Subject: replacement axis drives for our laser cutters

We run sheet-cutting plants and repair our own machines. The drives that move the cutting bridges along their racks are worn, and matching motors are no longer sold. Please design a complete unit: AC servo motor, low-backlash worm reducer and pinion. We need 400 a year. We will pay for accuracy and easy repair, but not for looks.

The motor gives 0.9 kW from our 127 V three-phase amplifiers, at 19.5 motor turns to one output turn. The output must give 49 N·m continuously and 148 N·m at peaks, at 923° a second, and push the rack with up to 7,400 N. Backlash at the output may be 2 arcminutes on delivery. Wear must be taken up at the bench without new parts. The axis is level, and the machine homes it, but the motor may not jerk at switch-on to find its angle.

The bracket has four M10 holes on 137 × 165 mm and a 150 mm opening for the pinion. The output axis lies midway across the 137 and 65.5 mm from one row. The motor's line runs along the 137 direction, 63 mm from the output axis toward the other row. Some machines hold the drive by another side. The rack is module 2, 20°, straight, 25 mm wide, its middle 47.5 mm beyond the bracket's face.

Some plants still hold old motors, which must fit the new reducer: face 130 mm square, spigot 110, four holes on 145, plain shaft 19 × 55. Our cables take MIL-C-5015 sockets, sizes 18 and 20, facing a duct at 45° between the pinion's direction and the output-axis side. Motors and pinions must come off without draining oil.

Length along the motor is limited to 520 mm and mass to 30 kg. Halls are dusty and reach 35 °C; over a shift the drive averages half its rated power.

You are a general machine shop that buys its castings. We know you have no thread grinder and no special worm-wheel hobs.

---

**What the rack asks**

148 N·m and 7,400 N belong together at a pitch radius of 20 mm, so the pinion gets 20 teeth of module 2. At 923° a second, or 154 rpm, the rack moves at 0.32 m/s. With the 20° tooth angle the pinion feels 7,400 / cos 20° = 7,875 N. That force, 50 mm above the shaft's end, is the main load case.

On the motor side, 3 N·m at 3,000 rpm is 942 W. Through 19.5 : 1 at 85 % efficiency it becomes 49.7 N·m, and a 9 N·m peak becomes 149. Both are only just enough, so efficiency matters.

The motor can stand in line with the worm or be folded back beside the reducer with a toothed belt. The belt shortens the unit but adds stretch and a wearing part. In line I come to 467.5 mm, inside the 520, so the belt goes.

**Holding two arcminutes without a thread grinder**

The ratio comes from a two-start worm and a 39-tooth wheel, normal module 2.5. The worm's pitch diameter is 28.5 mm and its lead angle 10.1°. That angle does not lock, which a level axis allows, so there is no brake.

A duplex worm, whose two flanks have different leads, would take up wear by sliding along its axis. It needs ground threads and a special hob, and we have neither. Instead I move the wheel toward an ordinary worm. Each of the two bearing covers has its bearing seat 0.08 mm off its spigot. Twelve screws let the covers turn in 30° steps, both to the same mark. A step takes up at most 1.5 arcminutes (0.04 mm × 2 tan 14.7° / 49.5 mm). The drive starts at the third of seven marks, and the four left take up 4.4 in all.

The wheel is phosphor bronze. Its gaps are milled one by one to the shape the worm sweeps, so the flanks touch along lines. The worm is 16MnCr5, case-hardened, then lapped and polished. I estimate 470 MPa on the flanks at the peak, against 520 allowed. The wheel is shrunk on its shaft with 0.07 mm of interference, which keeps the key's play out of the backlash.

**A pinion that comes out alone**

A pinion in one piece with the wheel shaft would be stiffer, but each worn pinion would mean opening the oil room and resetting the bearings. I use a hollow shaft of 42CrMo4, bore 28, and a separate pinion shaft with a tight key. An M8 screw and washer at the far end draw it home against a circlip.

The price is a 28 mm section at the shoulder. There 7,875 N × 50 mm / 2,155 mm³ gives 183 MPa, and about 295 in the 3 mm radius. I take 450 as the endurance limit of the case-hardened steel. The toothed part is 100 mm long, with a 63 mm disc on its end.

Two 30209 taper bearings carry the hollow shaft. Their load centres are about 53 mm apart, so the upper one sees 7,875 × 142 / 53 = 21 kN at the peak, roughly a quarter of its static rating. Ground shims under the covers set their preload and centre the wheel under the worm.

The worm's thrust is 148 N·m / 49.5 mm = 3 kN. A back-to-back 7205 B pair takes it on the motor side, and a 6203 supports the tail.

**Case and motor joint**

Housing and covers hold about 2.3 dm³ of metal. In grey iron they would weigh some 10 kg more than in aluminium and bring the drive to 33 kg. I choose A356. At 400 a year a die-casting tool is hard to justify, so the castings come from sand, with 1.1° of draft and 2 mm of stock on milled faces. The M10 holes are counterbored from both sides, and three more faces have four M10 threads each.

Half the rated power leaves about 70 W of gear loss. Over some 0.2 m² of case at 12 W/m²K that is 30 K, so about 65 °C in a 35 °C hall. Fins help.

The sockets must face 45°, but a motor with four holes can only be bolted on square. A larger housing flange with the holes turned would do it, but the motor's threads would then be in aluminium and its angle fixed for good. A separate 12 mm steel adapter plate does the turning and gives the motor steel threads, and the housing keeps a 126 mm flange.

For the coupling I compare an elastic one with a rigid hub. The elastic one forgives misalignment but twists under load. The rigid hub grips the plain motor shaft with wedge sleeves and slides on a spline on the worm, so the motor pulls straight off after four bolts. Four M6 at 9 kN each press with 36 kN. Even if a third of that only closes the sleeves' play, the rest grips with about 50 N·m against 9. In return the adapter plate is turned to its gauged mates, with 0.01 mm of play at each spigot.

**A motor built round a bought winding**

We don't wind stators. I buy the laminated stack, winding and magnet rotor as a set, and make the shaft, two cast shields and the encoder end. Four M5 tie bolts clamp the stack between the shields. The front 6205 fixes the shaft, and a wave washer preloads the rear 6203.

A 1,024-line code disc gives the position. A disc alone doesn't know the rotor's angle at switch-on, so a magnet in the disc's hub and a sensor on the board supply it. A key and a flat hold disc and magnet in place to the poles. A surge-protection array guards the serial pair at the board's connector.

The power socket sits on the rear shield and the signal socket on the moulded PBT-GF30 cap. The power leads lie in loops inside the shield, so the socket is soldered outside and then screwed down. The signal leads have slack to be plugged in with the cap held beside the motor.

**Building and repairing it**

The lower cover goes on first, then the wheel set, then the upper cover. The worm with its bearing pair is screwed into mesh from the flange side and held by a ground shim and a circlip. Tail bearing, seals, oil, pinion and plate follow. The motor is built aside and slid on last.

To take up wear, the fitter takes the drive to the bench, removes 24 cover screws and turns both covers one mark. The O-rings sit on the spigots, so the oil stays in.

**Check against the request**

- 0.9 kW from 127 V: not shown. The winding's 4.6 A draw 1,012 VA, so 942 W needs 93 % efficiency even at a power factor of 1, which its maker must confirm.
- Ratio and 923° a second: met, 3,000 / 19.5 = 154 rpm.
- 49 and 148 N·m: to be tested. They need 85 % efficiency from a worm that is polished, not ground. The peak from rest, where a worm rubs most, may call for a steeper lead.
- 7,400 N: met at the pinion's shoulder by calculation, with the rack's middle at 50 mm; the pinion's teeth, not calculated yet, and the wheel's flanks are to be tested at the peak. Beyond about 75 mm the radius would pass its endurance limit, so the outer part of the pinion must not be used. The wheel's flanks have only a tenth in hand.
- 2 arcminutes: to be tested. I expect 1.4 in the gears and 0.3 in the spline. Running in the milled flanks should add about 2, which two steps take back. That leaves only about 1.5 arcminutes of adjustment for later wear, the main price of our tooling.
- Wear taken up without new parts: met, within those 1.5 arcminutes. How long they last needs a wear test.
- No jerk at switch-on: open. The magnet sensor gives the angle, once the rotor's offset is stored, but the buyer must say whether the amplifiers read the board's RS-485 signal.
- Bracket: met (holes on 137 × 165 mm, a 63 mm disc in the 150 mm opening), if it ends short of the adapter plate, 174 mm from the output axis. From there on the plate and the motor's flange stand up to 15 mm past the bracket's face, and the plugs reach the rack's height. A rack that runs along the motor must therefore lie on the worm's side of the pinion. The buyer has yet to confirm both.
- Other sides: open. Their threads lie on 110 × 90 or 138 × 90 mm, to be compared with those brackets.
- Sockets and 45°: met, with shells 18 and 20 on a motor turned by 45°. The cables' pin layouts are still to be asked.
- Old motors: the hole circle and shaft fit. The spigot is to be tested on each one, as the plate's recess is turned to the new motor and the rigid coupling allows little play. An old motor that jams or sits loose needs an adapter plate of its own, made from the same drawing but turned to its spigot and to the reducer.
- Motor and pinion off without draining: met, as all oil seals stay in place.
- Length: met, 467.5 mm of 520. Mass: met by estimate, about 23 kg of 30.
- Heat: to be tested. The 65 °C leaves out the motor's heat, which must be added first.
- Dust sealing: to be tested. Left open, the two slots in the housing's neck would let dust reach the coupling and its spline. A rubber plug closes each. It is cut 0.5 mm over the slot's 9 mm, so with the plug 0.2 mm small and the slot 0.1 mm large it is still squeezed by 0.2 mm. A ledge in the slot keeps it off the coupling, and it stands 3 mm proud to be gripped. Both plugs must be pulled at every service, as oil that gets past the worm's seal gathers behind them and may reach the motor; the seals themselves are still to be tested. The output seals lack a dust lip and must change to type AS.
- 400 a year: open until the hours for 15,600 wheel gaps are worked out.
- Price: not costed.

design.py (build123d, millimetres) builds the pieces and their assembly, and ends with product, the parts list, where each made piece names the folder of its shop programs. Its other words: bodies: what moves as one, the first standing still; joins: how the copies of a body hold; joints: a tree, each at 0 in the pose drawn; couples: gears, screws, belts and cables; cables: drawn only; order: each copy with the way it comes from, and how far; show: about six seconds of the product at work; stands: false if it is held, hung or bolted down; mounted: what a wall, door or bench holds; part_of: the larger machine; yearly: how many are made in a year; spec: the ratings, loads, sizes and flows of such a product; drives: what moves each axis. Part 1 of 3:

FILE: design.py
"""Servo axis drive: low-backlash worm reducer (63 mm, 19.5 : 1) with pinion shaft, adapter plate and 0.9 kW AC servo motor."""
import functools
import math

from build123d import *


UP, DOWN = (Align.CENTER, Align.CENTER, Align.MIN), (Align.CENTER, Align.CENTER, Align.MAX)
PITCH = {3: 0.5, 4: 0.7, 5: 0.8, 6: 1, 8: 1.25, 10: 1.5, 12: 1.5}  # ISO metric; M12 is the fine thread of the oil plugs
CLEAR = {3: 3.4, 4: 4.5, 5: 5.5, 6: 6.6, 8: 9, 10: 11}
DRAFT = 1.1  # sand castings and the moulded cap
STOCK = 2  # on the machined faces of castings
LEAD_IN = 0.5
DRILL_POINT = math.tan(math.radians(20))  # 140 degrees
SEAT = 0.01  # k5: a shaft is so much over its bearing's bore
SLIP = 0.08  # H7/e7: the stator's rims are so much under their recesses
COVER_FIT = 0.04  # each spigot is turned to its gauged pilot; the pressed cup swells it by half of this play, and the cover still turns by hand
MOTOR_FIT = 0.01  # H6/j5, the adapter plate turned to its gauged mates: the two spigots keep the rigid coupling in line with the worm

# Worm gearing
CENTRES, STARTS, WHEEL_TEETH, MODULE, WORM_PD = 63, 2, 39, 2.5, 28.5
PRESSURE_ANGLE = 14.5
RATIO = WHEEL_TEETH / STARTS
LEAD_ANGLE = math.degrees(math.asin(STARTS * MODULE / WORM_PD))
AXIAL_MODULE = MODULE / math.cos(math.radians(LEAD_ANGLE))
FLANK = math.degrees(math.atan(math.tan(math.radians(PRESSURE_ANGLE)) * AXIAL_MODULE / MODULE))
WHEEL_PD = AXIAL_MODULE * WHEEL_TEETH
ECCENTRIC = 0.08  # each cover's bearing seat lies off its spigot toward the arrow; one step takes up 1.5 minutes of arc at most
SETTINGS = range(270, 60, -30)  # where the arrow points at the settings 0 to 6, on both faces alike
SETTING = SETTINGS[2]
MESH = CENTRES - ECCENTRIC * math.sin(math.radians(SETTING))  # the wheel is cut for this setting; 3 to 6 take up wear
WHEEL_SHIFT = (MESH - (WORM_PD + WHEEL_PD) / 2) / MODULE
WORM_OD, WORM_ROOT = WORM_PD + 2 * MODULE, WORM_PD - 2.5 * MODULE
WORM_PITCH = math.pi * AXIAL_MODULE
LEAD = STARTS * WORM_PITCH
WHEEL_BACKLASH = 0.03  # as cut; the rim grows on its shaft, which leaves 0.02, or 1.4 minutes of arc

# Housing: the output axis is z, the worm runs along x at y = CENTRES, the mould parts at z = 0
CASE_X, CASE_LOW, CASE_HIGH, PAD_Z, BLOCK_Z = 80, -75, 110, 67.5, 63.5
BODY_LEFT, BODY_LOW, BODY_HIGH, BODY_Z = -66, -66, 98, 52
BAR_X, BAR_Y, FOOT_X, FOOT_Y, WALL_X = 42, 66, 44, -31, 38
TOP_PAD_Y, LOW_PAD_X, LOW_PAD_Y = 81, 52, -47
BOLT_X, BOLT_Y, BOLT_SINK_D, BOLT_SINK = 68.5, (-65.5, 99.5), 17, 14
BOLTS = [(s * BOLT_X, y) for s in (-1, 1) for y in BOLT_Y]
FACE_HOLE_X, FACE_HOLE_Y, FACE_HOLE_Z, FACE_HOLE_DEPTH = 55, (-52, 86), 45, 16  # M10 in three more mounting faces
FINS, FIN_PITCH, FIN_T, FIN_Z, FIN_HIGH, FIN_LOW, FIN_LEFT = 5, 13.5, 4, 62, 104, -73, -76
CROSS_RIB_T, CROSS_RIB_HIGH = 5, 103  # along the parting, between the fins over the worm
TAIL_FINS, TAIL_FIN_Z = [k * FIN_PITCH for k in (-1, 0, 1, 2)], 47
NECK_W, NECK_Z, RIB_T, RIB_Z, RIB_Y = 88, 43, 5, 58, (71, CENTRES)
FLANGE_BACK, FLANGE_X, FLANGE_W = 138, 174, 126
GUSSET_Z, GUSSET_X, GUSSET_Y, BLEND = 6, 156, -72, 2
PANEL_X, PANEL_L, PANEL_W, PANEL_DEPTH = 159, 76, 19, 1.5
SLOT_L, SLOT_W, SLOTS = 16, 9, (((100.5, CENTRES), (116.5, CENTRES)), ((112, 73), (112, 89)))  # upper and lower wall of the neck
SLOT_SEAT, SLOT_LEDGE, SLOT_PLUG_T = 5, 1.5, 8  # the plugs stop on a ledge, clear of the coupling, and stand proud to be gripped
KEY_HOLE, KEY_HOLE_DEPTH = (115.5, 28), 14
RECESS_D, COVER_SEAT, PILOT_D = 147, 54.5, 106
TICK_L, TICK_W, TICK_DEPTH = 4, 1.5, 1.5
TICK_LANDS = (72, COVER_SEAT), (72, BODY_Z), (77, BLOCK_Z), (73, TAIL_FIN_Z), (72, BODY_Z), (88, BLOCK_Z), (73, BLOCK_Z)  # each setting's tick: its inner end, and the height of the face that bears it
COVER_THREAD, FLANGE_THREAD, PLUG_THREAD, TAG_PIN_DEPTH = 15, 16, 14, 5.5
ROOM_Z, ROOM_R, ROOM_LEFT, ROOM_RIGHT, ROOM_HIGH = 30, 57, -44, 39, 90  # oil room
CHAMBER_X, CHAMBER_W, MOUTH_X, MOUTH_D = 95, 72, 146, 100  # dry room of the coupling
SPIGOT_D, MOTOR_PCD, RECESS_DEPTH = 110, 145, 4  # motor flange 130: spigot 110, four holes on 145
TAIL_BOSS_D, SHOULDER_D = 58, 44
PLUG_Y, PLUG_BOSS_W, PLUG_BOSS_Y, PLUG_SINK_D, PLUG_SINK = 88, 29, 101, 18, 4  # DIN 908 M12 x 1.5
FILL_X, DRAIN_X, DRAIN_Y, DRAIN_Z, PORT_BOSS_D = 1.5 * FIN_PITCH, 86, -40, -30, 24
TAG_X, TAG_Z, TAG_Y, TAG_L, TAG_W, TAG_T, TAG_PINS, TAG_HOLE = 110, 17, 108.5, 44, 28, 0.5, 37, 2.2  # rating and oil plates on the neck

# Bearing covers: z = 0 lies on the shim, the index arrow points along +x
COVER_D, COVER_T, COVER_PCD, COVER_SCREWS, COVER_SINK_D, COVER_SINK = 140, 12, 121, 12, 14, 8.5
GROOVE_R, GROOVE_W, GROOVE_DEPTH, GROOVE_GAP = 44, 12, 8, 38
COVER_SPIGOT, COVER_HUB_D, COVER_HUB = 15, 98, 27
ORING_Z, ORING_W, ORING_ROOT = -7, 3.6, 101.2
ARROW_SPAN, ARROW_BARB, ARROW_W, ARROW_DEPTH = 14, 4, 1.5, 0.5
OUT_SEAL, OUT_SEAL_TOP, COVER_LIP_D = (45, 68, 10), 9, 62
TAPER, CONE_Z = (45, 85, 20.75), 24  # 30209
COVER_SHIM, COVER_SHIM_BORE = 0.5, PILOT_D + 2  # under the cover's flange
COVER_Z = COVER_SEAT + COVER_SHIM
CONE_SEAT, CUP_SEAT = TAPER[0] + 0.02, TAPER[1] - 0.04  # m5, and P7 because the aluminium grows away from the cup when warm
CUP_FLOOR = CONE_Z + TAPER[2] - COVER_Z
PULLER_D, PULLER_DEPTH = 76, 3  # room behind the cup for the claws of a puller

# Wheel, hollow shaft and pinion shaft
WHEEL_W, WHEEL_OD, WHEEL_HUB_D, WHEEL_SEAT, COLLAR_D, COLLAR_Z = 18, 104, 70, 50, 58, -18
WHEEL_PRESS = 0.07  # H7/u6, put on hot: the bronze keeps its grip in warm oil, so the key's play adds no backlash
WHEEL_KEY, WHEEL_KEY_Z = (14, 9, 32, 5.5, 3.8), 3  # DIN 6885: width, height, length, depth in shaft and hub
HOLLOW_Z, HOLLOW_BORE, HOLLOW_TRACK, HOLLOW_CLIP_Z = 65, 28, 46, -46
HOLLOW_EASE, HOLLOW_EASE_Z = 0.02, 50  # from the circlip's groove to this height the bore is ground over size, as wheel and cones close it
PINION_KEY, PINION_KEY_Z = (8, 7, 50, 4, 3.3), -55  # DIN 6885, well below the bending at the shoulder
PINION_KEYWAY = (PINION_KEY[0] - 0.02, *PINION_KEY[1:])  # P9 in both shafts: the key is fitted tight, and has no play when the torque reverses
PINION_MODULE, PINION_TEETH, PINION_SHIFT, PINION_L, PINION_BACKLASH = 2, 20, 0.25, 100, 0.08
PINION_OD = PINION_MODULE * (PINION_TEETH + 2 + 2 * PINION_SHIFT)
SHANK_L, SHANK_D = 106, HOLLOW_BORE - 0.01  # h5
SHANK_FILLET = 3  # case-hardened and ground: 295 MPa in it at the peak force, where the steel endures 450
HOLLOW_MOUTH = SHANK_FILLET + 0.2
PINION_THREADS = (8, 18), (10, 20)  # size and depth in the shank and in the free end, which is plugged for carburising
DISC_D, DISC_T, WASHER_D, WASHER_T = 63, 3, 27.5, 5

# Worm shaft, along its axis from the middle of the mesh
TAIL_BEARING, TAIL_Z, WORM_TAIL, TAIL_CAP_W = (17, 40, 12), -62, -66, 7  # 6203
THREAD_Z, WORM_NECK_D, WORM_COLLAR_D, WORM_COLLAR_Z = 24, 21.5, 32, 41
ANGULAR, ANGULAR_Z = (25, 52, 15), 46  # 7205 B, back to back
WORM_SHIM = (43, ANGULAR[1] - 0.2, 1)
NUT_Z = ANGULAR_Z + 2 * ANGULAR[2]
NUT_THREAD, NUT_PITCH, NUT_W, NUT_END = 25, 1.5, 9, 86  # KMK 5
IN_SEAL, IN_SEAL_TOP, SEAL_LEAD_IN, TRACK_END = (20, 62, 7), 93.5, 30, 96  # the seal stops on a shoulder in a bore of its own, which bearings and circlip pass freely
SPLINE_MODULE, SPLINE_TEETH, SPLINE_OD, SPLINE_Z, WORM_END, SPLINE_NECK_D = 1, 16, 17.6, 108, 129, 13.2
SPLINE_PLAY = 0.015  # 0.3 minutes of arc at the output; hub and worm are lapped together and joined with MoS2 paste
SPLINE_ANGLE = 25  # involute spline after DIN 5480, with the flank of the steepest hob in stock

# Coupling: z = 0 is the stop for the motor shaft
HUB_NECK_D, HUB_NECK, HUB_D, HUB_L, SPLINE_BORE = 30, 23, 58, 27, 14.6
WEDGE, WEDGE_RING_L = (19, 24, 6.3), 5.3
WEDGE_Z, RING_GAP, RING_T, CLAMP_PCD, CLAMP_SCREWS = 17, 2, 11, 44, 4

# Adapter plate
PLATE_W, PLATE_T, PLATE_HOLE, PLATE_SPIGOT, PLATE_RECESS = 158, 12, 80, 3.5, 5.5

# Motor: z = 0 is its mounting face, +x points to the connectors
MOTOR_X, MOTOR_TURN = FLANGE_X + PLATE_T, 45
MOTOR_W, MOTOR_CORNER_D, MOTOR_FLANGE_T, MOTOR_SPIGOT, OCTAGON = 130, 165, 10, 5, 122
FRONT_L, STACK_L, REAR_L = 37, 53, 47
REAR_Z = FRONT_L + STACK_L
BACK_Z = REAR_Z + REAR_L
TIE_R, TIE_ANGLE, TIE_NOTCH_D, TIE_NOTCH = 60, 22.5, 10, 9
TIE_THREAD, M4_THREAD, M3_THREAD = 11, 12, 7  # depths in the shields
REGISTER_D, REGISTER, POCKET_D, FRONT_FLOOR, REAR_WALL = 108, 2, 100, 11, 9
FRONT_BEARING, FRONT_BEARING_Z, FRONT_HUB_D, FRONT_HUB_Z, MOTOR_SEAL = (25, 52, 15), 5, 64, 27, (25, 40, 7)  # 6205
REAR_BEARING, REAR_BEARING_Z, REAR_HUB_D, REAR_HUB_Z, WAVE_H, REAR_HOLE = (17, 40, 12), 25, 54, 23, 1.9, 30  # 6203
STATOR_BORE, AIR_GAP, SLOTS_N, POLES, SLOT_OD, TOOTH_W, COIL_T, COIL_HEAD = 64, 0.6, 12, 8, 96, 8, 4.5, 9
SHAFT_D, SHAFT_L, SHAFT_COLLAR_D, ROTOR_SEAT, SHAFT_REAR_D, STUB_D, STUB_END = 19, 55, 31, 28, 22, 10, 149.5
ROTOR_KEY, ROTOR_KEY_Z = (8, 7, 25, 4, 3.3), FRONT_L + STACK_L / 2  # DIN 6885
STUB_FLAT, STUB_FLAT_L = 4.5, 7.5  # from the axis and in line with the key, so that the disc's index keeps its place to the poles
POWER_Z, POWER_X, POWER_BOSS_W = 25, 65, 37
POWER_SOCKET, SIGNAL_SOCKET = (35, 27, 28.6, 24), (38, 29.4, 31.8, 28)  # MIL-C-5015 shells 18 and 20: flange, hole pitch, thread, rear body
SOCKET_T, SOCKET_BARREL, SOCKET_REAR, CUP_R, CUP_L = 3, 16, 9, 6, 3
SOCKET_GASKET_T, SOCKET_GAP = 0.8, 0.65  # free and screwed down
EARTH_AT, LEAD_HOLE_AT, LEAD_HOLE_D = (28, 28), (-41, 0), 6
PHASE_ENDS, BIGHT_R, BIGHT_BEND, BIGHT_PAST = (35, -35, -60), 38, 6.5, 15  # where the leads leave the winding; each one's bight lies so many degrees further round
EARTH_BIGHT = -14, 35  # its angle and height
LABEL_Z, LABEL_L, LABEL_W = 55, 48, 47

# Encoder and its cap
CAP_L, CAP_WALL, CAP_FLANGE, CAP_FLANGE_T = 63.5, 3, 120, 4
GASKET_T, GASKET_GAP, GASKET_HOLE, COLLAR_WALL = 1.5, 1, 90, 1  # collars round the cap's screws stop on the shield and leave the foam squeezed by a third
CAP_Z = BACK_Z + GASKET_GAP
CAP_SIDE, CAP_DIAGONAL, CAP_FRONT, CAP_FRONT_W, CAP_PAD_X, CAP_PAD_W, SIGNAL_Z = 52.5, 49.5, 57, 43, 57.5, 39, 27
CAP_SCREW_R, CAP_SCREW_ANGLE, CAP_BOSS_D, CAP_BOSS_Z, CAP_FLUTE_D = 58.5, -26, 10, 9, 15
CAP_PIN_R, CAP_PIN_FLUTE_D, CAP_SINK_D, CAP_SEAT = 52, 8, 7.3, 5
CAP_BAY_W, CAP_PAD_T = 35, 7.5  # the bay inside the raised side leaves the gasket a land beside the tie bolt's notch
INSERT_L, INSERT_THREAD = 7, 5.5  # closed at the inner end, so that no screw hole leads into the cap
SIGNAL_GASKET, INSERT_PROUD = (1, 4.2), 0.7  # sponge: thickness and holes. The inserts stand through it, and the socket's flange is screwed against them
DIMPLE_D, DIMPLE_DEPTH, DIMPLE_W, DIMPLE_Z = 1.8, 1.2, 18, (10, 13)
DISC_HUB_D, DISC_HUB_Z, DISC_HUB_L, DISC_SEAT_D, DISC_SEAT_T, CODE_DISC = 20, 140, 13.5, 30, 2, (12, 44, 1)
MAGNET, MAGNET_LEDGE_D = (6, 2.5), 5  # in the hub's end, 1.3 under the board's angle sensor
MAGNET_Z = DISC_HUB_L + CODE_DISC[2] - MAGNET[1]
BOARD_D, BOARD_T, PILLAR_R, PILLAR_L, PILLAR_ANGLE = 72, 1.6, 31, 20, 60
READER_R, LINK_HEADER_X, HEAT_HEADER_X, HEADER_PITCH, HEADER_H = 19, 14, -20, 2, 6  # on the board; JST PH headers
PLUG_REACH, POWER_EXIT, SIGNAL_EXIT, CABLE_D = 143, 30, 90, 10.5
KNURLS, KNURL_W, KNURL_Z, KNURL_L = 30, 0.6, 5, 11

# Circlips: thickness, lug, width, plier hole, groove, gap, groove width (DIN 472 and DIN 471)
CLIP_52, CLIP_28 = (2, 6.7, 4.7, 2.5, 55, 7.6, 2.15), (1.2, 4.8, 2.9, 2, 29.4, 5.4, 1.3)
CLIP_25, CLIP_17 = (1.2, 4.4, 3, 2, 23.9, 4.2, 1.3), (1, 3.8, 2.3, 1.7, 16.2, 3.3, 1.1)
WORM_GROOVE_Z = NUT_Z + WORM_SHIM[2] + CLIP_52[0] - CLIP_52[6]  # the clip bears on the groove's outer wall

AXIS_Z = MOTOR_CORNER_D / 2


def polar(r, angle):
    return r * math.cos(math.radians(angle)), r * math.sin(math.radians(angle))


def circle_of(d, count, start=0):
    return [polar(d / 2, start + 360 * k / count) for k in range(count)]


def square_of(pitch):
    return [(a * pitch / 2, b * pitch / 2) for a, b in ((1, 1), (-1, 1), (-1, -1), (1, -1))]


def section(points):
    """Half the section of a round piece, from (diameter, z) corners; a third number chamfers that corner."""
    corners = []
    for before, (d, z, *cut), after in zip(points[-1:] + points[:-1], points, points[1:] + points[:1]):
        here = Vector(d / 2, z)
        corners += [here + (Vector(p[0] / 2, p[1]) - here).normalized() * cut[0] for p in (before, after)] if cut else [here]
    return [(p.X, p.Y) for p in corners]


def turned(points):
    """The sketch to revolve about z."""
    with BuildSketch(Plane.XZ) as sketch:
        Polygon(*section(points), align=None)
    return sketch.sketch


def drilled_depth(d, depth):
    return depth + 3 * PITCH[d]


@functools.cache
def tapped(d, depth):
    """A blind tapped hole below z = 0: thread at its major diameter, then the tap drill's run-on and point."""
    core, deep = round(d - PITCH[d] + 0.001, 1), drilled_depth(d, depth)
    with BuildPart() as hole:
        revolve(turned([(0, 0), (d, 0), (d, -depth), (core, -depth), (core, -deep), (0.3, -deep - (core - 0.3) / 2 * DRILL_POINT), (0, -deep - (core - 0.3) / 2 * DRILL_POINT)]), Axis.Z)
    return hole.part


def gear_outline(module, teeth, angle, tip_d, root_d, backlash):
    """Points of one involute flank after another, a tooth on +x."""
    r = module * teeth / 2
    base = r * math.cos(math.radians(angle))
    involute = lambda at: math.sqrt((at / base) ** 2 - 1) - math.acos(base / at) if at > base else 0
    half = lambda at: math.degrees((math.pi * module / 2 - backlash) / (2 * r) + involute(r) - involute(at))
    start = max(base, root_d / 2)
    radii = [start + (tip_d / 2 - start) * (k / 5) ** 1.5 for k in range(6)]
    return [[[polar(at, 360 * k / teeth + side * half(at)) for at in radii] for side in (-1, 1)] for k in range(teeth)]


def gear(module, teeth, angle, tip_d, root_d, backlash):
    flanks, edges = gear_outline(module, teeth, angle, tip_d, root_d, backlash), []
    foot = lambda p: Vector(p).normalized() * root_d / 2
    for k, (rising, falling) in enumerate(flanks):
        edges += [Edge.make_spline([Vector(p) for p in flank]) for flank in (rising, falling)]
        edges += [Edge.make_line(foot(p), p) for p in (rising[0], falling[0]) if Vector(p).length > root_d / 2 + 0.01]
        edges.append(Edge.make_three_point_arc(rising[-1], polar(tip_d / 2, 360 * k / teeth), falling[-1]))
        edges.append(Edge.make_three_point_arc(foot(falling[0]), polar(root_d / 2, 360 * (k + 0.5) / teeth), foot(flanks[(k + 1) % teeth][0][0])))
    return Face(Wire.combine(edges, 1e-4)[0])


# ---------------------------------------------------------------- housing

def lean(height):
    return height * math.tan(math.radians(DRAFT))


def block(x0, x1, y0, y1, top, corner=4, edge=2, at=None):
    """A drafted boss that rises from the parting; its sizes hold at the height at, or at its top."""
    grow = lean(top if at is None else at)
    with BuildPart() as boss:
        with BuildSketch():
            with Locations(((x0 + x1) / 2, (y0 + y1) / 2)):
                RectangleRounded(x1 - x0 + 2 * grow, y1 - y0 + 2 * grow, corner)
        extrude(amount=top, taper=DRAFT)
        if edge:
            fillet(boss.edges().group_by(Axis.Z)[-1], edge)
    return boss.part


ON_WORM = Plane((0, CENTRES, 0), x_dir=(0, 0, -1), z_dir=(1, 0, 0))  # z runs along the worm toward the motor
PORTS = [  # the seat of each oil plug, z outward, and the depth of its hole
    (Plane((0, PLUG_Y, BLOCK_Z - PLUG_SINK), z_dir=(0, 0, 1)), BLOCK_Z - PLUG_SINK - ROOM_Z + 8),
    (Plane((0, PLUG_Y, PLUG_SINK - BLOCK_Z), z_dir=(0, 0, -1)), BLOCK_Z - PLUG_SINK - ROOM_Z + 8),
    (Plane((FILL_X, FIN_HIGH - PLUG_SINK, 0), z_dir=(0, 1, 0)), FIN_HIGH - PLUG_SINK - ROOM_HIGH + 4),
    (Plane((DRAIN_X - PLUG_SINK, DRAIN_Y, DRAIN_Z), z_dir=(1, 0, 0)), 20)]
FACE_HOLES = [Plane(at, z_dir=way) for s in (-1, 1) for t, y in zip((-1, 1), FACE_HOLE_Y) for at, way in (
    ((t * FACE_HOLE_X, CASE_HIGH, s * FACE_HOLE_Z), (0, 1, 0)), ((t * FACE_HOLE_X, CASE_LOW, s * FACE_HOLE_Z), (0, -1, 0)), ((-CASE_X, y, s * FACE_HOLE_Z), (-1, 0, 0)))]
TICKS = [(polar(r, angle), polar(r + TICK_L, angle), z) for angle, (r, z) in zip(SETTINGS, TICK_LANDS)]
TAGS = [Plane((TAG_X, TAG_Y, s * TAG_Z), x_dir=(1, 0, 0), z_dir=(0, 1, 0)) for s in (-1, 1)]


def housing_half():
    """The outside above the parting, each boss and rib blended into what it stands on."""
    left, low, high, pad = -CASE_X - STOCK, CASE_LOW - STOCK, CASE_HIGH + STOCK, PAD_Z + STOCK
    fin, tail_fin = block(-FIN_T / 2, FIN_T / 2, FIN_LOW, FIN_HIGH, FIN_Z, 2.7, 1.3), block(FIN_LEFT, -COVER_D / 3, -FIN_T / 2, FIN_T / 2, TAIL_FIN_Z, 2.5, 1.3)
    roots = lambda builder: [edge for edge in builder.edges(Select.NEW) if edge.center().Z > 0.01]
    with BuildPart() as gusset:
        with BuildSketch():
            Polygon((CASE_X - 5, GUSSET_Y), (CASE_X + 3.5, GUSSET_Y), (GUSSET_X + 5, 5), (GUSSET_X + 5, CENTRES), (CASE_X - 5, CENTRES), align=None)
        extrude(amount=GUSSET_Z, taper=DRAFT)
    with BuildPart() as neck:
        add(block(WALL_X + 10, FLANGE_BACK + 10, CENTRES - NECK_W / 2, CENTRES + NECK_W / 2, NECK_Z, 6, 4))
        for boss, radius in ((gusset.part, BLEND + 1), (block(FLANGE_BACK, FLANGE_X + STOCK + 3, CENTRES - FLANGE_W / 2, CENTRES + FLANGE_W / 2, FLANGE_W / 2, 6, 4), BLEND + 0.5),
                             (block(WALL_X, CASE_X, low, high, BLOCK_Z, 3.3), BLEND + 0.2)):
            add(boss)
            fillet(roots(neck), radius)
    with BuildPart() as half:
        add(block(BODY_LEFT, CASE_X - 10, BODY_LOW, BODY_HIGH, BODY_Z, 8, 4))
        for boss in ([place * fin for place in GridLocations(FIN_PITCH, 0, FINS, 1)], [Pos(0, y) * tail_fin for y in TAIL_FINS],
                     block(left, -BAR_X, BAR_Y, high, BLOCK_Z), block(left, -FOOT_X, low, FOOT_Y, BLOCK_Z), neck.part):
            add(boss)
            fillet(roots(half), BLEND)
        with BuildSketch():  # seat of the cover
            Circle(COVER_D / 2 + 0.5 + lean(COVER_SEAT))
        extrude(amount=COVER_SEAT + STOCK, taper=DRAFT)
        add([block(*sides, pad, edge=0, at=BLOCK_Z) for sides in ((left, -BAR_X, TOP_PAD_Y, high), (BAR_X, CASE_X, TOP_PAD_Y, high), (left, -LOW_PAD_X, low, LOW_PAD_Y), (LOW_PAD_X, CASE_X, low, LOW_PAD_Y))])
        add([block(-PLUG_BOSS_W / 2, PLUG_BOSS_W / 2, BAR_Y, PLUG_BOSS_Y, BLOCK_Z, 3, 1), block(TAG_X - TAG_L / 2 - 1, TAG_X + TAG_L / 2 + 1, CENTRES, TAG_Y + STOCK, TAG_Z + TAG_W / 2 + 2, 2, 1)])
        add(block(-BAR_X - 6, WALL_X + 6, BODY_HIGH - 6, CROSS_RIB_HIGH, CROSS_RIB_T / 2, edge=1.3))
        with BuildSketch(Plane.XY.offset(FLANGE_W / 2 - PANEL_DEPTH)):
            with Locations((PANEL_X, CENTRES)):
                RectangleRounded(PANEL_W - 1, PANEL_L - 1, 1.5)
        extrude(amount=PANEL_DEPTH, taper=-20, mode=Mode.SUBTRACT)
    return half.part


@functools.cache
def housing_casting():
    """The outside as it leaves the sand, with stock on the faces that are milled."""
    rib = block(CASE_X - 10, FLANGE_BACK + 10, -RIB_T / 2, RIB_T / 2, RIB_Z, 2.7, 1.3)
    with BuildPart() as casting:
        add(housing_half())
        mirror(about=Plane.XY)
        add([Pos(0, y) * Rot(flip, 0, 0) * rib for flip, y in zip((0, 180), RIB_Y)])
        fillet([edge for edge in casting.edges(Select.NEW) if NECK_Z - 1 < abs(edge.center().Z) < RIB_Z + 1 and abs(edge.center().Y - sum(RIB_Y) / 2) < 8], BLEND - 0.2)
        with Locations(ON_WORM.offset(BODY_LEFT + 5)):
            Cylinder(TAIL_BOSS_D / 2, BODY_LEFT + 5 + CASE_X + STOCK + 2, align=DOWN)
        with Locations(Plane((FILL_X, FIN_HIGH + 0.5, 0), z_dir=(0, 1, 0))):
            Cylinder(PORT_BOSS_D / 2, 10, align=DOWN)
        with BuildSketch(Plane.YZ.offset(DRAIN_X)):  # the drain's boss runs up to the parting
            with Locations((DRAIN_Y, DRAIN_Z)):
                Circle(PORT_BOSS_D / 2)
            Polygon((DRAIN_Y - PORT_BOSS_D / 2, DRAIN_Z), (DRAIN_Y + PORT_BOSS_D / 2, DRAIN_Z), (DRAIN_Y + PORT_BOSS_D / 2 + lean(-DRAIN_Z), 0), (DRAIN_Y - PORT_BOSS_D / 2 - lean(-DRAIN_Z), 0), align=None)
        extrude(amount=-10)
    return casting.part


@functools.cache
def housing_core(prints=0):
    """Oil room, worm bores and coupling room; the bores are cored small. prints: how far the core runs on into the mould."""
    with BuildPart() as core:
        with BuildSketch() as plan:
            Polygon((-ROOM_R, -ROOM_R), (CASE_X - 10, -ROOM_R), (CASE_X - 10, 29), (50, 29), (ROOM_RIGHT, 42), (ROOM_RIGHT, ROOM_HIGH), (ROOM_LEFT, ROOM_HIGH), (ROOM_LEFT, 40), (-ROOM_R, 25), align=None)
            fillet(plan.vertices(), 9)
        extrude(amount=ROOM_Z, both=True)
        fillet(core.edges().group_by(Axis.Z)[0] + core.edges().group_by(Axis.Z)[-1], 3)
        Cylinder(PILOT_D / 2 - STOCK, 2 * (COVER_SEAT + STOCK + 1 + prints))
        with Locations(ON_WORM.offset(-CASE_X - STOCK - 3 - prints)):
            Cylinder(TAIL_BEARING[1] / 2 - 3, CHAMBER_X + CASE_X + 10 + prints, align=UP)
        with BuildSketch(ON_WORM.offset(CHAMBER_X)):
            RectangleRounded(CHAMBER_W - 2, CHAMBER_W, 14)
        extrude(amount=MOUTH_X - CHAMBER_X + 1)
        with Locations(ON_WORM.offset(MOUTH_X)):
            Cylinder(MOUTH_D / 2, FLANGE_X + STOCK + 5 - MOUTH_X + prints, align=UP)
    return core.part


def make_housing():
    """The tail bore runs through and takes a cap, as no boring head reaches a blind seat from the flange"""
    clip, seal_floor = WORM_GROOVE_Z, IN_SEAL_TOP - IN_SEAL[2]
    flare = 2 * math.tan(math.radians(SEAL_LEAD_IN))
    cone = lambda z: (IN_SEAL[1] + (z - IN_SEAL_TOP) * flare, z)  # the lead-ins of seal and bearings lie on one cone
    with BuildPart() as housing:
        add(housing_casting())
        add(housing_core(), mode=Mode.SUBTRACT)
        with Locations((-CASE_X, CASE_LOW, 0)):  # five mounting faces and the flange face
            Box(FLANGE_X + CASE_X, 300, 2 * PAD_Z, align=(Align.MIN, Align.MIN, Align.CENTER), mode=Mode.INTERSECT)
        with Locations((0, CASE_HIGH, 0)):
            Box(2 * CASE_X + 20, 10, 2 * PAD_Z, align=(Align.CENTER, Align.MIN, Align.CENTER), mode=Mode.SUBTRACT)
        with Locations((TAG_X, TAG_Y, 0)):
            Box(TAG_L + 6, 5, 2 * NECK_Z, align=(Align.CENTER, Align.MIN, Align.CENTER), mode=Mode.SUBTRACT)
        for side in (Plane.XY, Plane.XY.rotated((180, 0, 0))):
            with Locations(side.offset(COVER_SEAT)):
                Cylinder(RECESS_D / 2, PAD_Z, align=UP, mode=Mode.SUBTRACT)
                Cylinder(PILOT_D / 2, COVER_SEAT - ROOM_Z + 1, align=DOWN, mode=Mode.SUBTRACT)
                Cone(PILOT_D / 2, PILOT_D / 2 + 1, 1, align=DOWN, mode=Mode.SUBTRACT)  # lead-in for the O-ring
                with Locations(*circle_of(COVER_PCD, COVER_SCREWS)):
                    add(tapped(8, COVER_THREAD), mode=Mode.SUBTRACT)
        with BuildPart(mode=Mode.PRIVATE) as ticks:  # the backlash scale; mirrored, so that both covers read alike
            for a, b, z in TICKS:
                with BuildSketch(Plane.XY.offset(z - TICK_DEPTH)):
                    SlotCenterPoint((Vector(a) + Vector(b)) / 2, b, TICK_W)
                extrude(amount=2 * TICK_DEPTH)
            mirror(about=Plane.XY)
        add(ticks.part, mode=Mode.SUBTRACT)
        with Locations(*[(x, y, 0) for x, y in BOLTS]):
            Cylinder(CLEAR[10] / 2, 2 * PAD_Z, mode=Mode.SUBTRACT)
            with Locations((0, 0, PAD_Z), (0, 0, -PAD_Z)):
                Cylinder(BOLT_SINK_D / 2, 2 * BOLT_SINK, mode=Mode.SUBTRACT)
        with Locations(*FACE_HOLES):
            add(tapped(10, FACE_HOLE_DEPTH), mode=Mode.SUBTRACT)
        with BuildPart(mode=Mode.PRIVATE) as bores:
            revolve(turned([(0, -CASE_X), (TAIL_BEARING[1] + 2 * LEAD_IN, -CASE_X), (TAIL_BEARING[1], LEAD_IN - CASE_X), (TAIL_BEARING[1], ROOM_LEFT + 6), (0, ROOM_LEFT + 6)]), Axis.Z)
            revolve(turned([(0, ROOM_RIGHT - 6), (SHOULDER_D, ROOM_RIGHT - 6), (SHOULDER_D, ANGULAR_Z), (ANGULAR[1], ANGULAR_Z), (ANGULAR[1], clip), (CLIP_52[4], clip), (CLIP_52[4], clip + CLIP_52[6]),
                            (ANGULAR[1], clip + CLIP_52[6]), cone(IN_SEAL_TOP - (IN_SEAL[1] - ANGULAR[1]) / flare), cone(seal_floor), (IN_SEAL[1], seal_floor), cone(IN_SEAL_TOP), cone(CHAMBER_X + 1), (0, CHAMBER_X + 1)]), Axis.Z)
            revolve(turned([(0, FLANGE_X - RECESS_DEPTH), (SPIGOT_D, FLANGE_X - RECESS_DEPTH), (SPIGOT_D, FLANGE_X - LEAD_IN), (SPIGOT_D + 2 * LEAD_IN, FLANGE_X), (0, FLANGE_X)]), Axis.Z)
            with Locations(*[(x, y, FLANGE_X) for x, y in circle_of(MOTOR_PCD, 4, 45)]):
                add(tapped(8, FLANGE_THREAD))
        add(ON_WORM * bores.part, mode=Mode.SUBTRACT)
        for seat, depth in PORTS:
            with Locations(seat):
                Cylinder(PLUG_SINK_D / 2, PLUG_SINK + 2, align=UP, mode=Mode.SUBTRACT)
                Cylinder(5.25, depth, align=DOWN, mode=Mode.SUBTRACT)
                Cylinder(6, PLUG_THREAD, align=DOWN, mode=Mode.SUBTRACT)
        for side, ends in zip((1, -1), SLOTS):
            for width, depth in ((SLOT_W, SLOT_SEAT), (SLOT_W - 2 * SLOT_LEDGE, 16)):
                with BuildSketch(Plane.XY.offset(side * (NECK_Z + 2))):
                    SlotCenterPoint((Vector(ends[0]) + Vector(ends[1])) / 2, ends[1], width)
                extrude(amount=-side * (depth + 2), mode=Mode.SUBTRACT)
        with Locations((*KEY_HOLE, NECK_Z)):
            add(tapped(10, KEY_HOLE_DEPTH), mode=Mode.SUBTRACT)
            Cone(5, 6, 1, align=DOWN, mode=Mode.SUBTRACT)
        with Locations(*TAGS):
            with GridLocations(TAG_PINS, 0, 2, 1):
                Cylinder(1, TAG_PIN_DEPTH, align=DOWN, mode=Mode.SUBTRACT)
    return housing.part


def make_rating_plate():
    with BuildPart() as plate:
        with BuildSketch():
            RectangleRounded(TAG_L, TAG_W, 2)
            with GridLocations(TAG_PINS, 0, 2, 1):
                Circle(TAG_HOLE / 2, mode=Mode.SUBTRACT)
        extrude(amount=TAG_T)
    return plate.part


# ---------------------------------------------------------------- covers

def cover_groove():
    """The cast ring groove; it stops short of the index arrow on both sides."""
    side, deep = GROOVE_W / 2, GROOVE_DEPTH + STOCK + 1
    with BuildPart() as groove:
        for part in ("run", "end"):
            with BuildSketch(Plane.XZ if part == "end" else Plane.XZ.rotated((0, 0, GROOVE_GAP)), mode=Mode.PRIVATE) as cut:
                with Locations((GROOVE_R * (part == "run"), COVER_T - GROOVE_DEPTH)):
                    Polygon((1 - side, 0), (side - 1, 0), (side - 1 + deep / GROOVE_DEPTH, deep), (1 - side - deep / GROOVE_DEPTH, deep), align=None)
                fillet(cut.vertices().group_by(Axis.Y)[0], 3)
                if part == "end":
                    split(bisect_by=Plane.YZ)
            if part == "run":
                revolve(cut.sketch, Axis.Z, 360 - 2 * GROOVE_GAP)
            else:
                for way in (1, -1):
                    add(Pos(*polar(GROOVE_R, way * GROOVE_GAP)) * Rot(0, 0, way * GROOVE_GAP + 90 + 90 * way) * revolve(cut.sketch, Axis.Z, 180, mode=Mode.PRIVATE))
    return groove.part


ARROW = [[polar(GROOVE_R - 3, 0), polar(GROOVE_R + 6, 0)], *[[polar(GROOVE_R + 2, way * (ARROW_SPAN - ARROW_BARB)), polar(GROOVE_R, way * ARROW_SPAN), polar(GROOVE_R - 2, way * (ARROW_SPAN - ARROW_BARB))] for way in (1, -1)]]
COVER_OUTSIDE = [(COVER_HUB_D, -COVER_HUB, 1), (COVER_HUB_D, -COVER_SPIGOT), (PILOT_D - COVER_FIT, -COVER_SPIGOT, 1), (PILOT_D - COVER_FIT, 0), (COVER_D, 0, LEAD_IN), (COVER_D, COVER_T, 1)]
COVER_INSIDE = [(OUT_SEAL[1], COVER_T, 1), (OUT_SEAL[1], OUT_SEAL_TOP - OUT_SEAL[2]), (COVER_LIP_D, OUT_SEAL_TOP - OUT_SEAL[2]), (COVER_LIP_D, CUP_FLOOR + PULLER_DEPTH),
                (PULLER_D, CUP_FLOOR + PULLER_DEPTH), (PULLER_D, CUP_FLOOR), (CUP_SEAT, CUP_FLOOR), (CUP_SEAT, -COVER_HUB, 1)]


def make_bearing_cover():
    with BuildPart() as cover:
        revolve(turned([(0, -COVER_HUB), *COVER_OUTSIDE, (0, COVER_T)]), Axis.Z)
        revolve(turned([(ORING_ROOT, ORING_Z - ORING_W / 2), (COVER_D, ORING_Z - ORING_W / 2), (COVER_D, ORING_Z + ORING_W / 2), (ORING_ROOT, ORING_Z + ORING_W / 2)]), Axis.Z, mode=Mode.SUBTRACT)
        bore = turned([(0, COVER_T), (OUT_SEAL[1] + 2, COVER_T), (OUT_SEAL[1], COVER_T - 1), *COVER_INSIDE[1:-1], (CUP_SEAT, 1 - COVER_HUB), (CUP_SEAT + 2, -COVER_HUB), (0, -COVER_HUB)])
        revolve(Pos(ECCENTRIC, 0) * bore, Axis((ECCENTRIC, 0, 0), (0, 0, 1)), mode=Mode.SUBTRACT)  # seats of bearing and seal
        add(cover_groove(), mode=Mode.SUBTRACT)
        with Locations(*[(x, y, COVER_T) for x, y in circle_of(COVER_PCD, COVER_SCREWS)]):
            CounterBoreHole(CLEAR[8] / 2, COVER_SINK_D / 2, COVER_SINK, COVER_T + 1)
        with BuildSketch(Plane.XY.offset(COVER_T)):  # the index arrow, by which the backlash setting is read
            SlotArc(Edge.make_three_point_arc(*[polar(GROOVE_R, k * ARROW_SPAN) for k in (-1, 0, 1)]), ARROW_W)
            for a, b in [pair for stroke in ARROW for pair in zip(stroke, stroke[1:])]:
                SlotCenterPoint((Vector(a) + Vector(b)) / 2, b, ARROW_W)
        extrude(amount=-ARROW_DEPTH, mode=Mode.SUBTRACT)
    return cover.part


def make_cover_shim():
    """Ground to suit: the pair centres the wheel under the worm and preloads the taper bearings"""
    with BuildPart() as shim:
        Cylinder(COVER_D / 2, COVER_SHIM, align=UP)
        Hole(COVER_SHIM_BORE / 2)
        with PolarLocations(COVER_PCD / 2, COVER_SCREWS):
            Hole(CLEAR[8] / 2)
    return shim.part


# ---------------------------------------------------------------- worm and wheel

TAIL_END = TAIL_Z + TAIL_BEARING[2]
WORM_PROFILE = [(TAIL_BEARING[0] + SEAT, WORM_TAIL, 1), (TAIL_BEARING[0] + SEAT, TAIL_END), (WORM_NECK_D, TAIL_END), (WORM_NECK_D, -THREAD_Z), (WORM_OD, -THREAD_Z, 3), (WORM_OD, THREAD_Z, 3), (WORM_NECK_D, THREAD_Z),
                (WORM_NECK_D, WORM_COLLAR_Z), (WORM_COLLAR_D, WORM_COLLAR_Z, 1), (WORM_COLLAR_D, ANGULAR_Z), (ANGULAR[0] + SEAT, ANGULAR_Z), (ANGULAR[0] + SEAT, NUT_Z - 3), (NUT_THREAD - 2.3, NUT_Z - 3),
                (NUT_THREAD - 2.3, NUT_Z - 0.5), (NUT_THREAD, NUT_Z - 0.5), (NUT_THREAD, NUT_END, 1), (IN_SEAL[0], NUT_END), (IN_SEAL[0], TRACK_END, 1.2), (SPLINE_NECK_D, TRACK_END), (SPLINE_NECK_D, SPLINE_Z),
                (SPLINE_OD, SPLINE_Z), (SPLINE_OD, WORM_END, 1)]
CENTRE_D, CENTRE_DEPTH = 4, 3.5  # 60 degree centres of the shafts that are ground


def ring_groove(d, z, width):
    return turned([(d, z), (d + 8, z), (d + 8, z + width), (d, z + width)])


def make_worm_shaft():
    """Case-hardened from the tail to the spline's end, and straightened until the thread runs within 0.01 of the centres on which the journals are ground.
    With no thread grinder in the shop, the flanks are chased soft, then lapped and polished hard to Ra 0.4"""
    slope = math.tan(math.radians(FLANK))
    gap = lambda d: WORM_PITCH / 4 + (d - WORM_PD) / 2 * slope  # half the width of the groove
    first = -THREAD_Z - LEAD / 2 - (-THREAD_Z - LEAD / 2) % WORM_PITCH
    with BuildPart() as worm:
        revolve(turned([(0, WORM_TAIL + CENTRE_DEPTH), (CENTRE_D, WORM_TAIL), *WORM_PROFILE, (CENTRE_D, WORM_END), (0, WORM_END - CENTRE_DEPTH)]), Axis.Z)
        revolve(ring_groove(CLIP_17[4], TAIL_Z - CLIP_17[6], CLIP_17[6]), Axis.Z, mode=Mode.SUBTRACT)
        cut = turned([(WORM_ROOT, -gap(WORM_ROOT)), (WORM_OD + 1, -gap(WORM_OD + 1)), (WORM_OD + 1, gap(WORM_OD + 1)), (WORM_ROOT, gap(WORM_ROOT))])
        turn = sweep(cut, Edge.make_helix(LEAD, LEAD, WORM_PD / 2), is_frenet=True, mode=Mode.PRIVATE)
        for k in range(STARTS * math.ceil((THREAD_Z + 2 - first) / LEAD)):  # two starts, right-handed
            if first + k * WORM_PITCH < WORM_COLLAR_Z - LEAD - 3:
                add(Pos(0, 0, first + k * WORM_PITCH) * turn, mode=Mode.SUBTRACT)
            elif first + k * WORM_PITCH < THREAD_Z + 3:
                add(split(Pos(0, 0, first + k * WORM_PITCH) * turn, Plane.XY.offset(THREAD_Z + 4), Keep.BOTTOM, mode=Mode.PRIVATE), mode=Mode.SUBTRACT)
        with BuildSketch(Plane.XY.offset(SPLINE_Z)):
            Circle(SPLINE_OD)
            add(gear(SPLINE_MODULE, SPLINE_TEETH, SPLINE_ANGLE, SPLINE_OD + 0.2, SPLINE_MODULE * (SPLINE_TEETH - 2.5), 0), mode=Mode.SUBTRACT)
        extrude(amount=WORM_END - SPLINE_Z, mode=Mode.SUBTRACT)
    return worm.part


def make_worm_shim():
    """Ground to the gauged gap, so that the circlip has to be tapped home and leaves the worm no end play"""
    with BuildPart() as shim:
        Cylinder(WORM_SHIM[1] / 2, WORM_SHIM[2], align=UP)
        Hole(WORM_SHIM[0] / 2)
    return shim.part


THROAT_R = WORM_PD / 2 - MODULE  # the rim is hollowed round the worm
THROAT_Z = math.sqrt(THROAT_R ** 2 - (MESH - WHEEL_OD / 2) ** 2)
WHEEL_PROFILE = [(WHEEL_HUB_D, COLLAR_Z, 1), (WHEEL_HUB_D, -WHEEL_W / 2), (WHEEL_OD, -WHEEL_W / 2, 1), (WHEEL_OD, WHEEL_W / 2, 1), (WHEEL_HUB_D, WHEEL_W / 2), (WHEEL_HUB_D, CONE_Z - 4), (COLLAR_D + 4, CONE_Z)]
GAP_FOOT_R, GAP_ROOT_R = WORM_OD / 2 - 0.45, WORM_OD / 2 + 1.1  # from the worm's axis: the foot of the flanks, and the full-round root
GAP_MIN_W, GAP_RELIEF, GAP_FLARE = 3.2, 0.04, 4  # at the foot, where the corners of the worm's tips pass; it opens by so many degrees at least
GAP_SECTIONS, GAP_POINTS, GAP_Z = 9, 7, WHEEL_W / 2 + 0.3


def wheel_flank(r, z, side):
    """The angle in radians, from the middle of a gap, that the worm's flank reaches at this radius and height of the wheel as the pair rolls."""
    reach, reached = math.acos((MESH - math.sqrt((WORM_OD / 2) ** 2 - z ** 2)) / r), []
    for roll in (reach * k / 100 for k in range(-100, 101)):
        y = MESH - r * math.cos(roll)
        half = WORM_PITCH / 4 + WHEEL_BACKLASH / 2 - (math.hypot(y, z) - WORM_PD / 2) * math.tan(math.radians(FLANK))
        reached.append(roll + (side * half + LEAD * math.atan2(z, y) / math.tau - r * math.sin(roll)) / (WHEEL_PD / 2))
    return max(reached) if side > 0 else min(reached)


def gap_section(z):
    """Down one flank, round the root and up the other."""
    foot, root = (MESH - math.sqrt(r ** 2 - z ** 2) for r in (GAP_FOOT_R, GAP_ROOT_R))
    low, high = (wheel_flank(foot, z, side) for side in (-1, 1))
    middle, half = (low + high) / 2, max((high - low) / 2 * foot + GAP_RELIEF, GAP_MIN_W / 2)
    radii = [foot + max(WHEEL_OD / 2 + 0.3 - foot, 2) * k / (GAP_POINTS - 1) for k in range(GAP_POINTS)]
    least = lambda r: (half + (r - foot) * math.tan(math.radians(GAP_FLARE))) / r
    left, right = ([(r, middle + side * max(side * (wheel_flank(r, z, side) - middle), least(r))) for r in radii] for side in (-1, 1))
    skew = math.tan(math.radians(LEAD_ANGLE)) * z / GAP_FOOT_R  # the root follows the lead as it climbs out of the throat
    bottom = [(foot - deep, middle - (across * half + skew * deep) / foot) for angle in range(30, 180, 30) for across, down in [polar(1, angle)] for deep in [down * (foot - root)]]
    return [Vector(*polar(r, math.degrees(angle)), z) for r, angle in (*left[::-1], *bottom, *right)]


@functools.cache
def wheel_gap():
    """One tooth gap, on +x: what the worm sweeps out of the rim, so that the flanks wrap it and touch along lines."""
    sections = []
    for k in range(GAP_SECTIONS):
        points = gap_section(GAP_Z * (2 * k / (GAP_SECTIONS - 1) - 1))
        sections.append(Wire([Edge.make_spline(points, parameters=list(range(len(points)))), Edge.make_line(points[-1], points[0])]))
    return Solid.make_loft(sections)


def make_worm_wheel():
    """Throated teeth, which bear about 270 MPa at the rated torque and 470 at the peak, where the bronze allows 520.
    With no hob of the worm's form in the shop, they are milled gap by gap on the dividing head and run in with their worm"""
    with BuildPart() as wheel:
        revolve(turned([(WHEEL_SEAT, COLLAR_Z, LEAD_IN), *WHEEL_PROFILE, (WHEEL_SEAT, CONE_Z, LEAD_IN)]), Axis.Z)
        Torus(MESH, THROAT_R, mode=Mode.SUBTRACT)
        with PolarLocations(0, WHEEL_TEETH, 180 / WHEEL_TEETH):
            add(wheel_gap(), mode=Mode.SUBTRACT)
        Box(WHEEL_SEAT / 2 + WHEEL_KEY[4], WHEEL_KEY[0], 4 * CONE_Z, align=(Align.MIN, Align.CENTER, Align.CENTER), mode=Mode.SUBTRACT)
    return wheel.part


def keyway(key, d, z, side=1):
    """A closed keyway on the side +x or -x of a shaft."""
    with BuildPart() as way:
        with BuildSketch(Plane((side * (d / 2 - key[3]), 0, z), x_dir=(0, 0, 1), z_dir=(side, 0, 0))):
            SlotOverall(key[2], key[0])
        extrude(amount=key[1])
    return way.part


HOLLOW_PROFILE = [(OUT_SEAL[0] - 0.03, -HOLLOW_Z, 1.5), (OUT_SEAL[0] - 0.03, -HOLLOW_TRACK), (CONE_SEAT, -HOLLOW_TRACK), (CONE_SEAT, -CONE_Z), (COLLAR_D, -CONE_Z, LEAD_IN), (COLLAR_D, COLLAR_Z), (WHEEL_SEAT + WHEEL_PRESS, COLLAR_Z),
                  (WHEEL_SEAT + WHEEL_PRESS, CONE_Z, LEAD_IN), (CONE_SEAT, CONE_Z), (CONE_SEAT, HOLLOW_TRACK), (OUT_SEAL[0] - 0.03, HOLLOW_TRACK), (OUT_SEAL[0] - 0.03, HOLLOW_Z, 1.5)]


def make_hollow_shaft():
    """Bore 28 H6 with a DIN 6885 keyway and a DIN 472 groove; its upper mouth clears the pinion's fillet."""
    with BuildPart() as shaft:
        revolve(turned([(HOLLOW_BORE, -HOLLOW_Z, LEAD_IN), *HOLLOW_PROFILE, (HOLLOW_BORE, HOLLOW_Z, HOLLOW_MOUTH)]), Axis.Z)
        with Locations((0, 0, HOLLOW_CLIP_Z)):
            Cylinder(CLIP_28[4] / 2, CLIP_28[6], align=DOWN, mode=Mode.SUBTRACT)
            Cylinder((HOLLOW_BORE + HOLLOW_EASE) / 2, HOLLOW_EASE_Z - HOLLOW_CLIP_Z, align=UP, mode=Mode.SUBTRACT)
        Box(HOLLOW_BORE / 2 + PINION_KEYWAY[4], PINION_KEYWAY[0], 2 * HOLLOW_Z, align=(Align.MIN, Align.CENTER, Align.CENTER), mode=Mode.SUBTRACT)
        add(keyway(WHEEL_KEY, WHEEL_SEAT, WHEEL_KEY_Z, -1), mode=Mode.SUBTRACT)
    return shaft.part


PINION_PROFILE = [(SHANK_D, -SHANK_L, 1), (SHANK_D, 0), (PINION_OD, 0, 1), (PINION_OD, PINION_L, 1)]

def make_pinion_shaft():
    """z = 0 is the shoulder on the hollow shaft."""
    with BuildPart() as pinion:
        revolve(turned([(0, -SHANK_L), *PINION_PROFILE, (0, PINION_L)]), Axis.Z)
        fillet(pinion.edges().filter_by(GeomType.CIRCLE).filter_by_position(Axis.Z, -0.1, 0.1).sort_by(SortBy.RADIUS)[0], SHANK_FILLET)
        with BuildSketch():
            Circle(PINION_OD)
            add(gear(PINION_MODULE, PINION_TEETH, 20, PINION_OD + 0.2, PINION_OD - 4.5 * PINION_MODULE, PINION_BACKLASH - 2 * PINION_SHIFT * PINION_MODULE * math.tan(math.radians(20))), mode=Mode.SUBTRACT)
        extrude(amount=PINION_L, mode=Mode.SUBTRACT)
        add(keyway(PINION_KEYWAY, HOLLOW_BORE, PINION_KEY_Z), mode=Mode.SUBTRACT)
        add(Pos(0, 0, PINION_L) * tapped(*PINION_THREADS[1]), mode=Mode.SUBTRACT)
        add(Pos(0, 0, -SHANK_L) * Rot(180, 0, 0) * tapped(*PINION_THREADS[0]), mode=Mode.SUBTRACT)
    return pinion.part


def make_end_disc():
    with BuildPart() as disc:
        Cylinder(DISC_D / 2, DISC_T, align=UP)
        Hole(CLEAR[10] / 2)
    return disc.part


WASHER_PROFILE = [(WASHER_D, 0, LEAD_IN), (WASHER_D, WASHER_T)]


def make_retaining_washer():
    with BuildPart() as washer:
        revolve(turned([(CLEAR[8], 0), *WASHER_PROFILE, (CLEAR[8], WASHER_T)]), Axis.Z)
    return washer.part


# ---------------------------------------------------------------- coupling and adapter plate

HUB_PROFILE = [(HUB_NECK_D, -HUB_NECK, 1), (HUB_NECK_D, 0), (HUB_D, 0, LEAD_IN), (HUB_D, HUB_L, LEAD_IN)]
HUB_BORE = [(WEDGE[1], HUB_L, LEAD_IN), (WEDGE[1], WEDGE_Z), (SHAFT_D + 0.02, WEDGE_Z), (SHAFT_D + 0.02, 0), (SPLINE_BORE, 0), (SPLINE_BORE, -HUB_NECK, 1)]
RING_NOSE = HUB_L + RING_GAP - WEDGE_Z - WEDGE[2]
RING_PROFILE = [(WEDGE[1] - 0.1, -RING_NOSE, 0.3), (WEDGE[1] - 0.1, 0), (HUB_D, 0, LEAD_IN), (HUB_D, RING_T, LEAD_IN)]
RING_BORE = [(SHAFT_D + 0.1, RING_T, LEAD_IN), (SHAFT_D + 0.1, -RING_NOSE)]


def hub_spline():
    return gear(SPLINE_MODULE, SPLINE_TEETH, SPLINE_ANGLE, SPLINE_OD + 0.5, SPLINE_BORE - 0.4, -SPLINE_PLAY)


def make_coupling_hub():
    with BuildPart() as hub:
        revolve(turned([*HUB_PROFILE, *HUB_BORE]), Axis.Z)
        extrude(hub_spline(), amount=HUB_NECK, dir=(0, 0, -1), mode=Mode.SUBTRACT)
        with PolarLocations(CLAMP_PCD / 2, CLAMP_SCREWS):
            Hole(CLEAR[6] / 2)
    return hub.part


def make_pressure_ring():
    with BuildPart() as ring:
        revolve(turned([*RING_PROFILE, *RING_BORE]), Axis.Z)
        with PolarLocations(CLAMP_PCD / 2, CLAMP_SCREWS):
            Hole(3)  # M6
    return ring.part


def make_adapter_plate():
    """Spigot 110 toward the reducer; recess 110 and four M8 on 145 for the motor, turned by 45 degrees."""
    with BuildPart() as plate:
        with BuildSketch():
            RectangleRounded(PLATE_W, PLATE_W, 1)
        extrude(amount=PLATE_T)
        revolve(turned([(0, 0), (0, -PLATE_SPIGOT), (SPIGOT_D - MOTOR_FIT, -PLATE_SPIGOT, LEAD_IN), (SPIGOT_D - MOTOR_FIT, 0)]), Axis.Z)
        revolve(turned([(0, -PLATE_SPIGOT), (PLATE_HOLE, -PLATE_SPIGOT), (PLATE_HOLE, PLATE_T - PLATE_RECESS), (SPIGOT_D, PLATE_T - PLATE_RECESS), (SPIGOT_D, PLATE_T - LEAD_IN), (SPIGOT_D + 2 * LEAD_IN, PLATE_T), (0, PLATE_T)]), Axis.Z, mode=Mode.SUBTRACT)
        with Locations((0, 0, PLATE_T)):
            with PolarLocations(MOTOR_PCD / 2, 4):
                Hole(4)  # M8
            with PolarLocations(MOTOR_PCD / 2, 4, 45):
                CounterBoreHole(CLEAR[8] / 2, COVER_SINK_D / 2, COVER_SINK)
    return plate.part


# ---------------------------------------------------------------- motor

TIES = circle_of(2 * TIE_R, 4, TIE_ANGLE)
CAP_SCREWS = circle_of(2 * CAP_SCREW_R, 4, CAP_SCREW_ANGLE)
CAP_PINS = circle_of(2 * CAP_PIN_R, 2, TIE_ANGLE + 90)
PILLARS = circle_of(2 * PILLAR_R, 3, PILLAR_ANGLE)
FRONT_CLIP = FRONT_BEARING_Z + FRONT_BEARING[2]
WAVE_Z = REAR_BEARING_Z + REAR_BEARING[2]


def octagon(flats, corner=2):
    with BuildSketch() as outline:
        RegularPolygon(flats / 2, 8, major_radius=False, rotation=22.5)
        fillet(outline.vertices(), corner)
    return outline.sketch


def winding_room(floor, top, hub_d, hub_top):
    """The cast ring pocket of a shield, round its bearing hub."""
    slope = 2 * math.tan(math.radians(2))
    way = math.copysign(1, top - floor)
    with BuildPart() as room:
        revolve(turned([(0, top), (0, hub_top), (hub_d, hub_top), (hub_d + slope * abs(hub_top - floor), floor), (POCKET_D, floor), (POCKET_D + slope * abs(top - floor), top)]), Axis.Z)
        fillet(room.edges().filter_by(GeomType.CIRCLE).group_by(Axis.Z)[0 if way > 0 else -1], 3)
    return room.part


def front_casting(stock=0):
    """The mould parts at the flange's back; stock lies on the turned faces."""
    with BuildPart() as casting:
        with BuildSketch(Plane.XY.offset(MOTOR_FLANGE_T)) as flange:
            Rectangle(MOTOR_W, MOTOR_W)
            Circle(MOTOR_CORNER_D / 2, mode=Mode.INTERSECT)
            fillet(flange.vertices(), 4)
        extrude(flange.sketch, amount=MOTOR_FLANGE_T + stock, dir=(0, 0, -1), taper=DRAFT)
        extrude(Pos(0, 0, MOTOR_FLANGE_T) * octagon(OCTAGON + lean(FRONT_L), 3), amount=FRONT_L - MOTOR_FLANGE_T + stock, taper=DRAFT)
        if stock:
            Cone(SPIGOT_D / 2 + stock, SPIGOT_D / 2 + stock + 2 * lean(MOTOR_SPIGOT + stock), MOTOR_SPIGOT + stock, align=DOWN)
        add(winding_room(FRONT_FLOOR, FRONT_L + STOCK, FRONT_HUB_D, FRONT_HUB_Z + stock), mode=Mode.SUBTRACT)
    return casting.part


FRONT_BORE = [(FRONT_BEARING[1] + 2 * LEAD_IN, FRONT_HUB_Z), (FRONT_BEARING[1], FRONT_HUB_Z - LEAD_IN), (FRONT_BEARING[1], FRONT_BEARING_Z), (MOTOR_SEAL[1], FRONT_BEARING_Z), (MOTOR_SEAL[1], LEAD_IN - MOTOR_SPIGOT), (MOTOR_SEAL[1] + 2 * LEAD_IN, -MOTOR_SPIGOT)]


def register(z, way):
    """The turned recess in which the stator's rim centres."""
    return turned([(POCKET_D - 4, z), (REGISTER_D + 2 * LEAD_IN, z), (REGISTER_D, z + way * LEAD_IN), (REGISTER_D, z + way * (REGISTER + 0.5)), (POCKET_D - 4, z + way * (REGISTER + 0.5))])


def make_front_shield():
    with BuildPart() as shield:
        add(front_casting())
        revolve(turned([(0, 0), (0, -MOTOR_SPIGOT), (SPIGOT_D - MOTOR_FIT, -MOTOR_SPIGOT, LEAD_IN), (SPIGOT_D - MOTOR_FIT, 0)]), Axis.Z)
        revolve(turned([(0, FRONT_HUB_Z), *FRONT_BORE, (0, -MOTOR_SPIGOT)]), Axis.Z, mode=Mode.SUBTRACT)
        revolve(register(FRONT_L, -1), Axis.Z, mode=Mode.SUBTRACT)
        with Locations((0, 0, FRONT_CLIP)):
            Cylinder(CLIP_52[4] / 2, CLIP_52[6], align=UP, mode=Mode.SUBTRACT)
        with PolarLocations(MOTOR_PCD / 2, 4, 45):
            Hole(CLEAR[8] / 2)
        with Locations(*[(x, y, FRONT_L) for x, y in TIES]):
            add(tapped(5, TIE_THREAD), mode=Mode.SUBTRACT)
    return shield.part


def rear_casting(stock=0):
    """z = 0 lies on the stator, where the mould parts."""
    with BuildPart() as casting:
        extrude(Pos(0, 0, -stock) * octagon(OCTAGON + lean(REAR_L + 2 * stock), 3), amount=REAR_L + 2 * stock, taper=DRAFT)
        with BuildSketch(Plane.XY.offset(-stock)):  # boss of the power socket
            with Locations((POWER_X + STOCK + lean(stock) - 6, 0)):
                RectangleRounded(12, POWER_BOSS_W + 2 * lean(POWER_Z + stock), 2)
        extrude(amount=POWER_Z + POWER_BOSS_W / 2 + stock, taper=DRAFT)
        add(winding_room(REAR_L - REAR_WALL, -STOCK, REAR_HUB_D, REAR_HUB_Z - stock), mode=Mode.SUBTRACT)
    return casting.part


REAR_BORE = [(REAR_BEARING[1] + 2 * LEAD_IN, REAR_HUB_Z), (REAR_BEARING[1] + 0.02, REAR_HUB_Z + LEAD_IN), (REAR_BEARING[1] + 0.02, WAVE_Z + WAVE_H), (REAR_HOLE, WAVE_Z + WAVE_H), (REAR_HOLE, REAR_L)]
POWER_FACE = Plane((POWER_X, 0, POWER_Z), x_dir=(0, 0, 1), z_dir=(1, 0, 0))
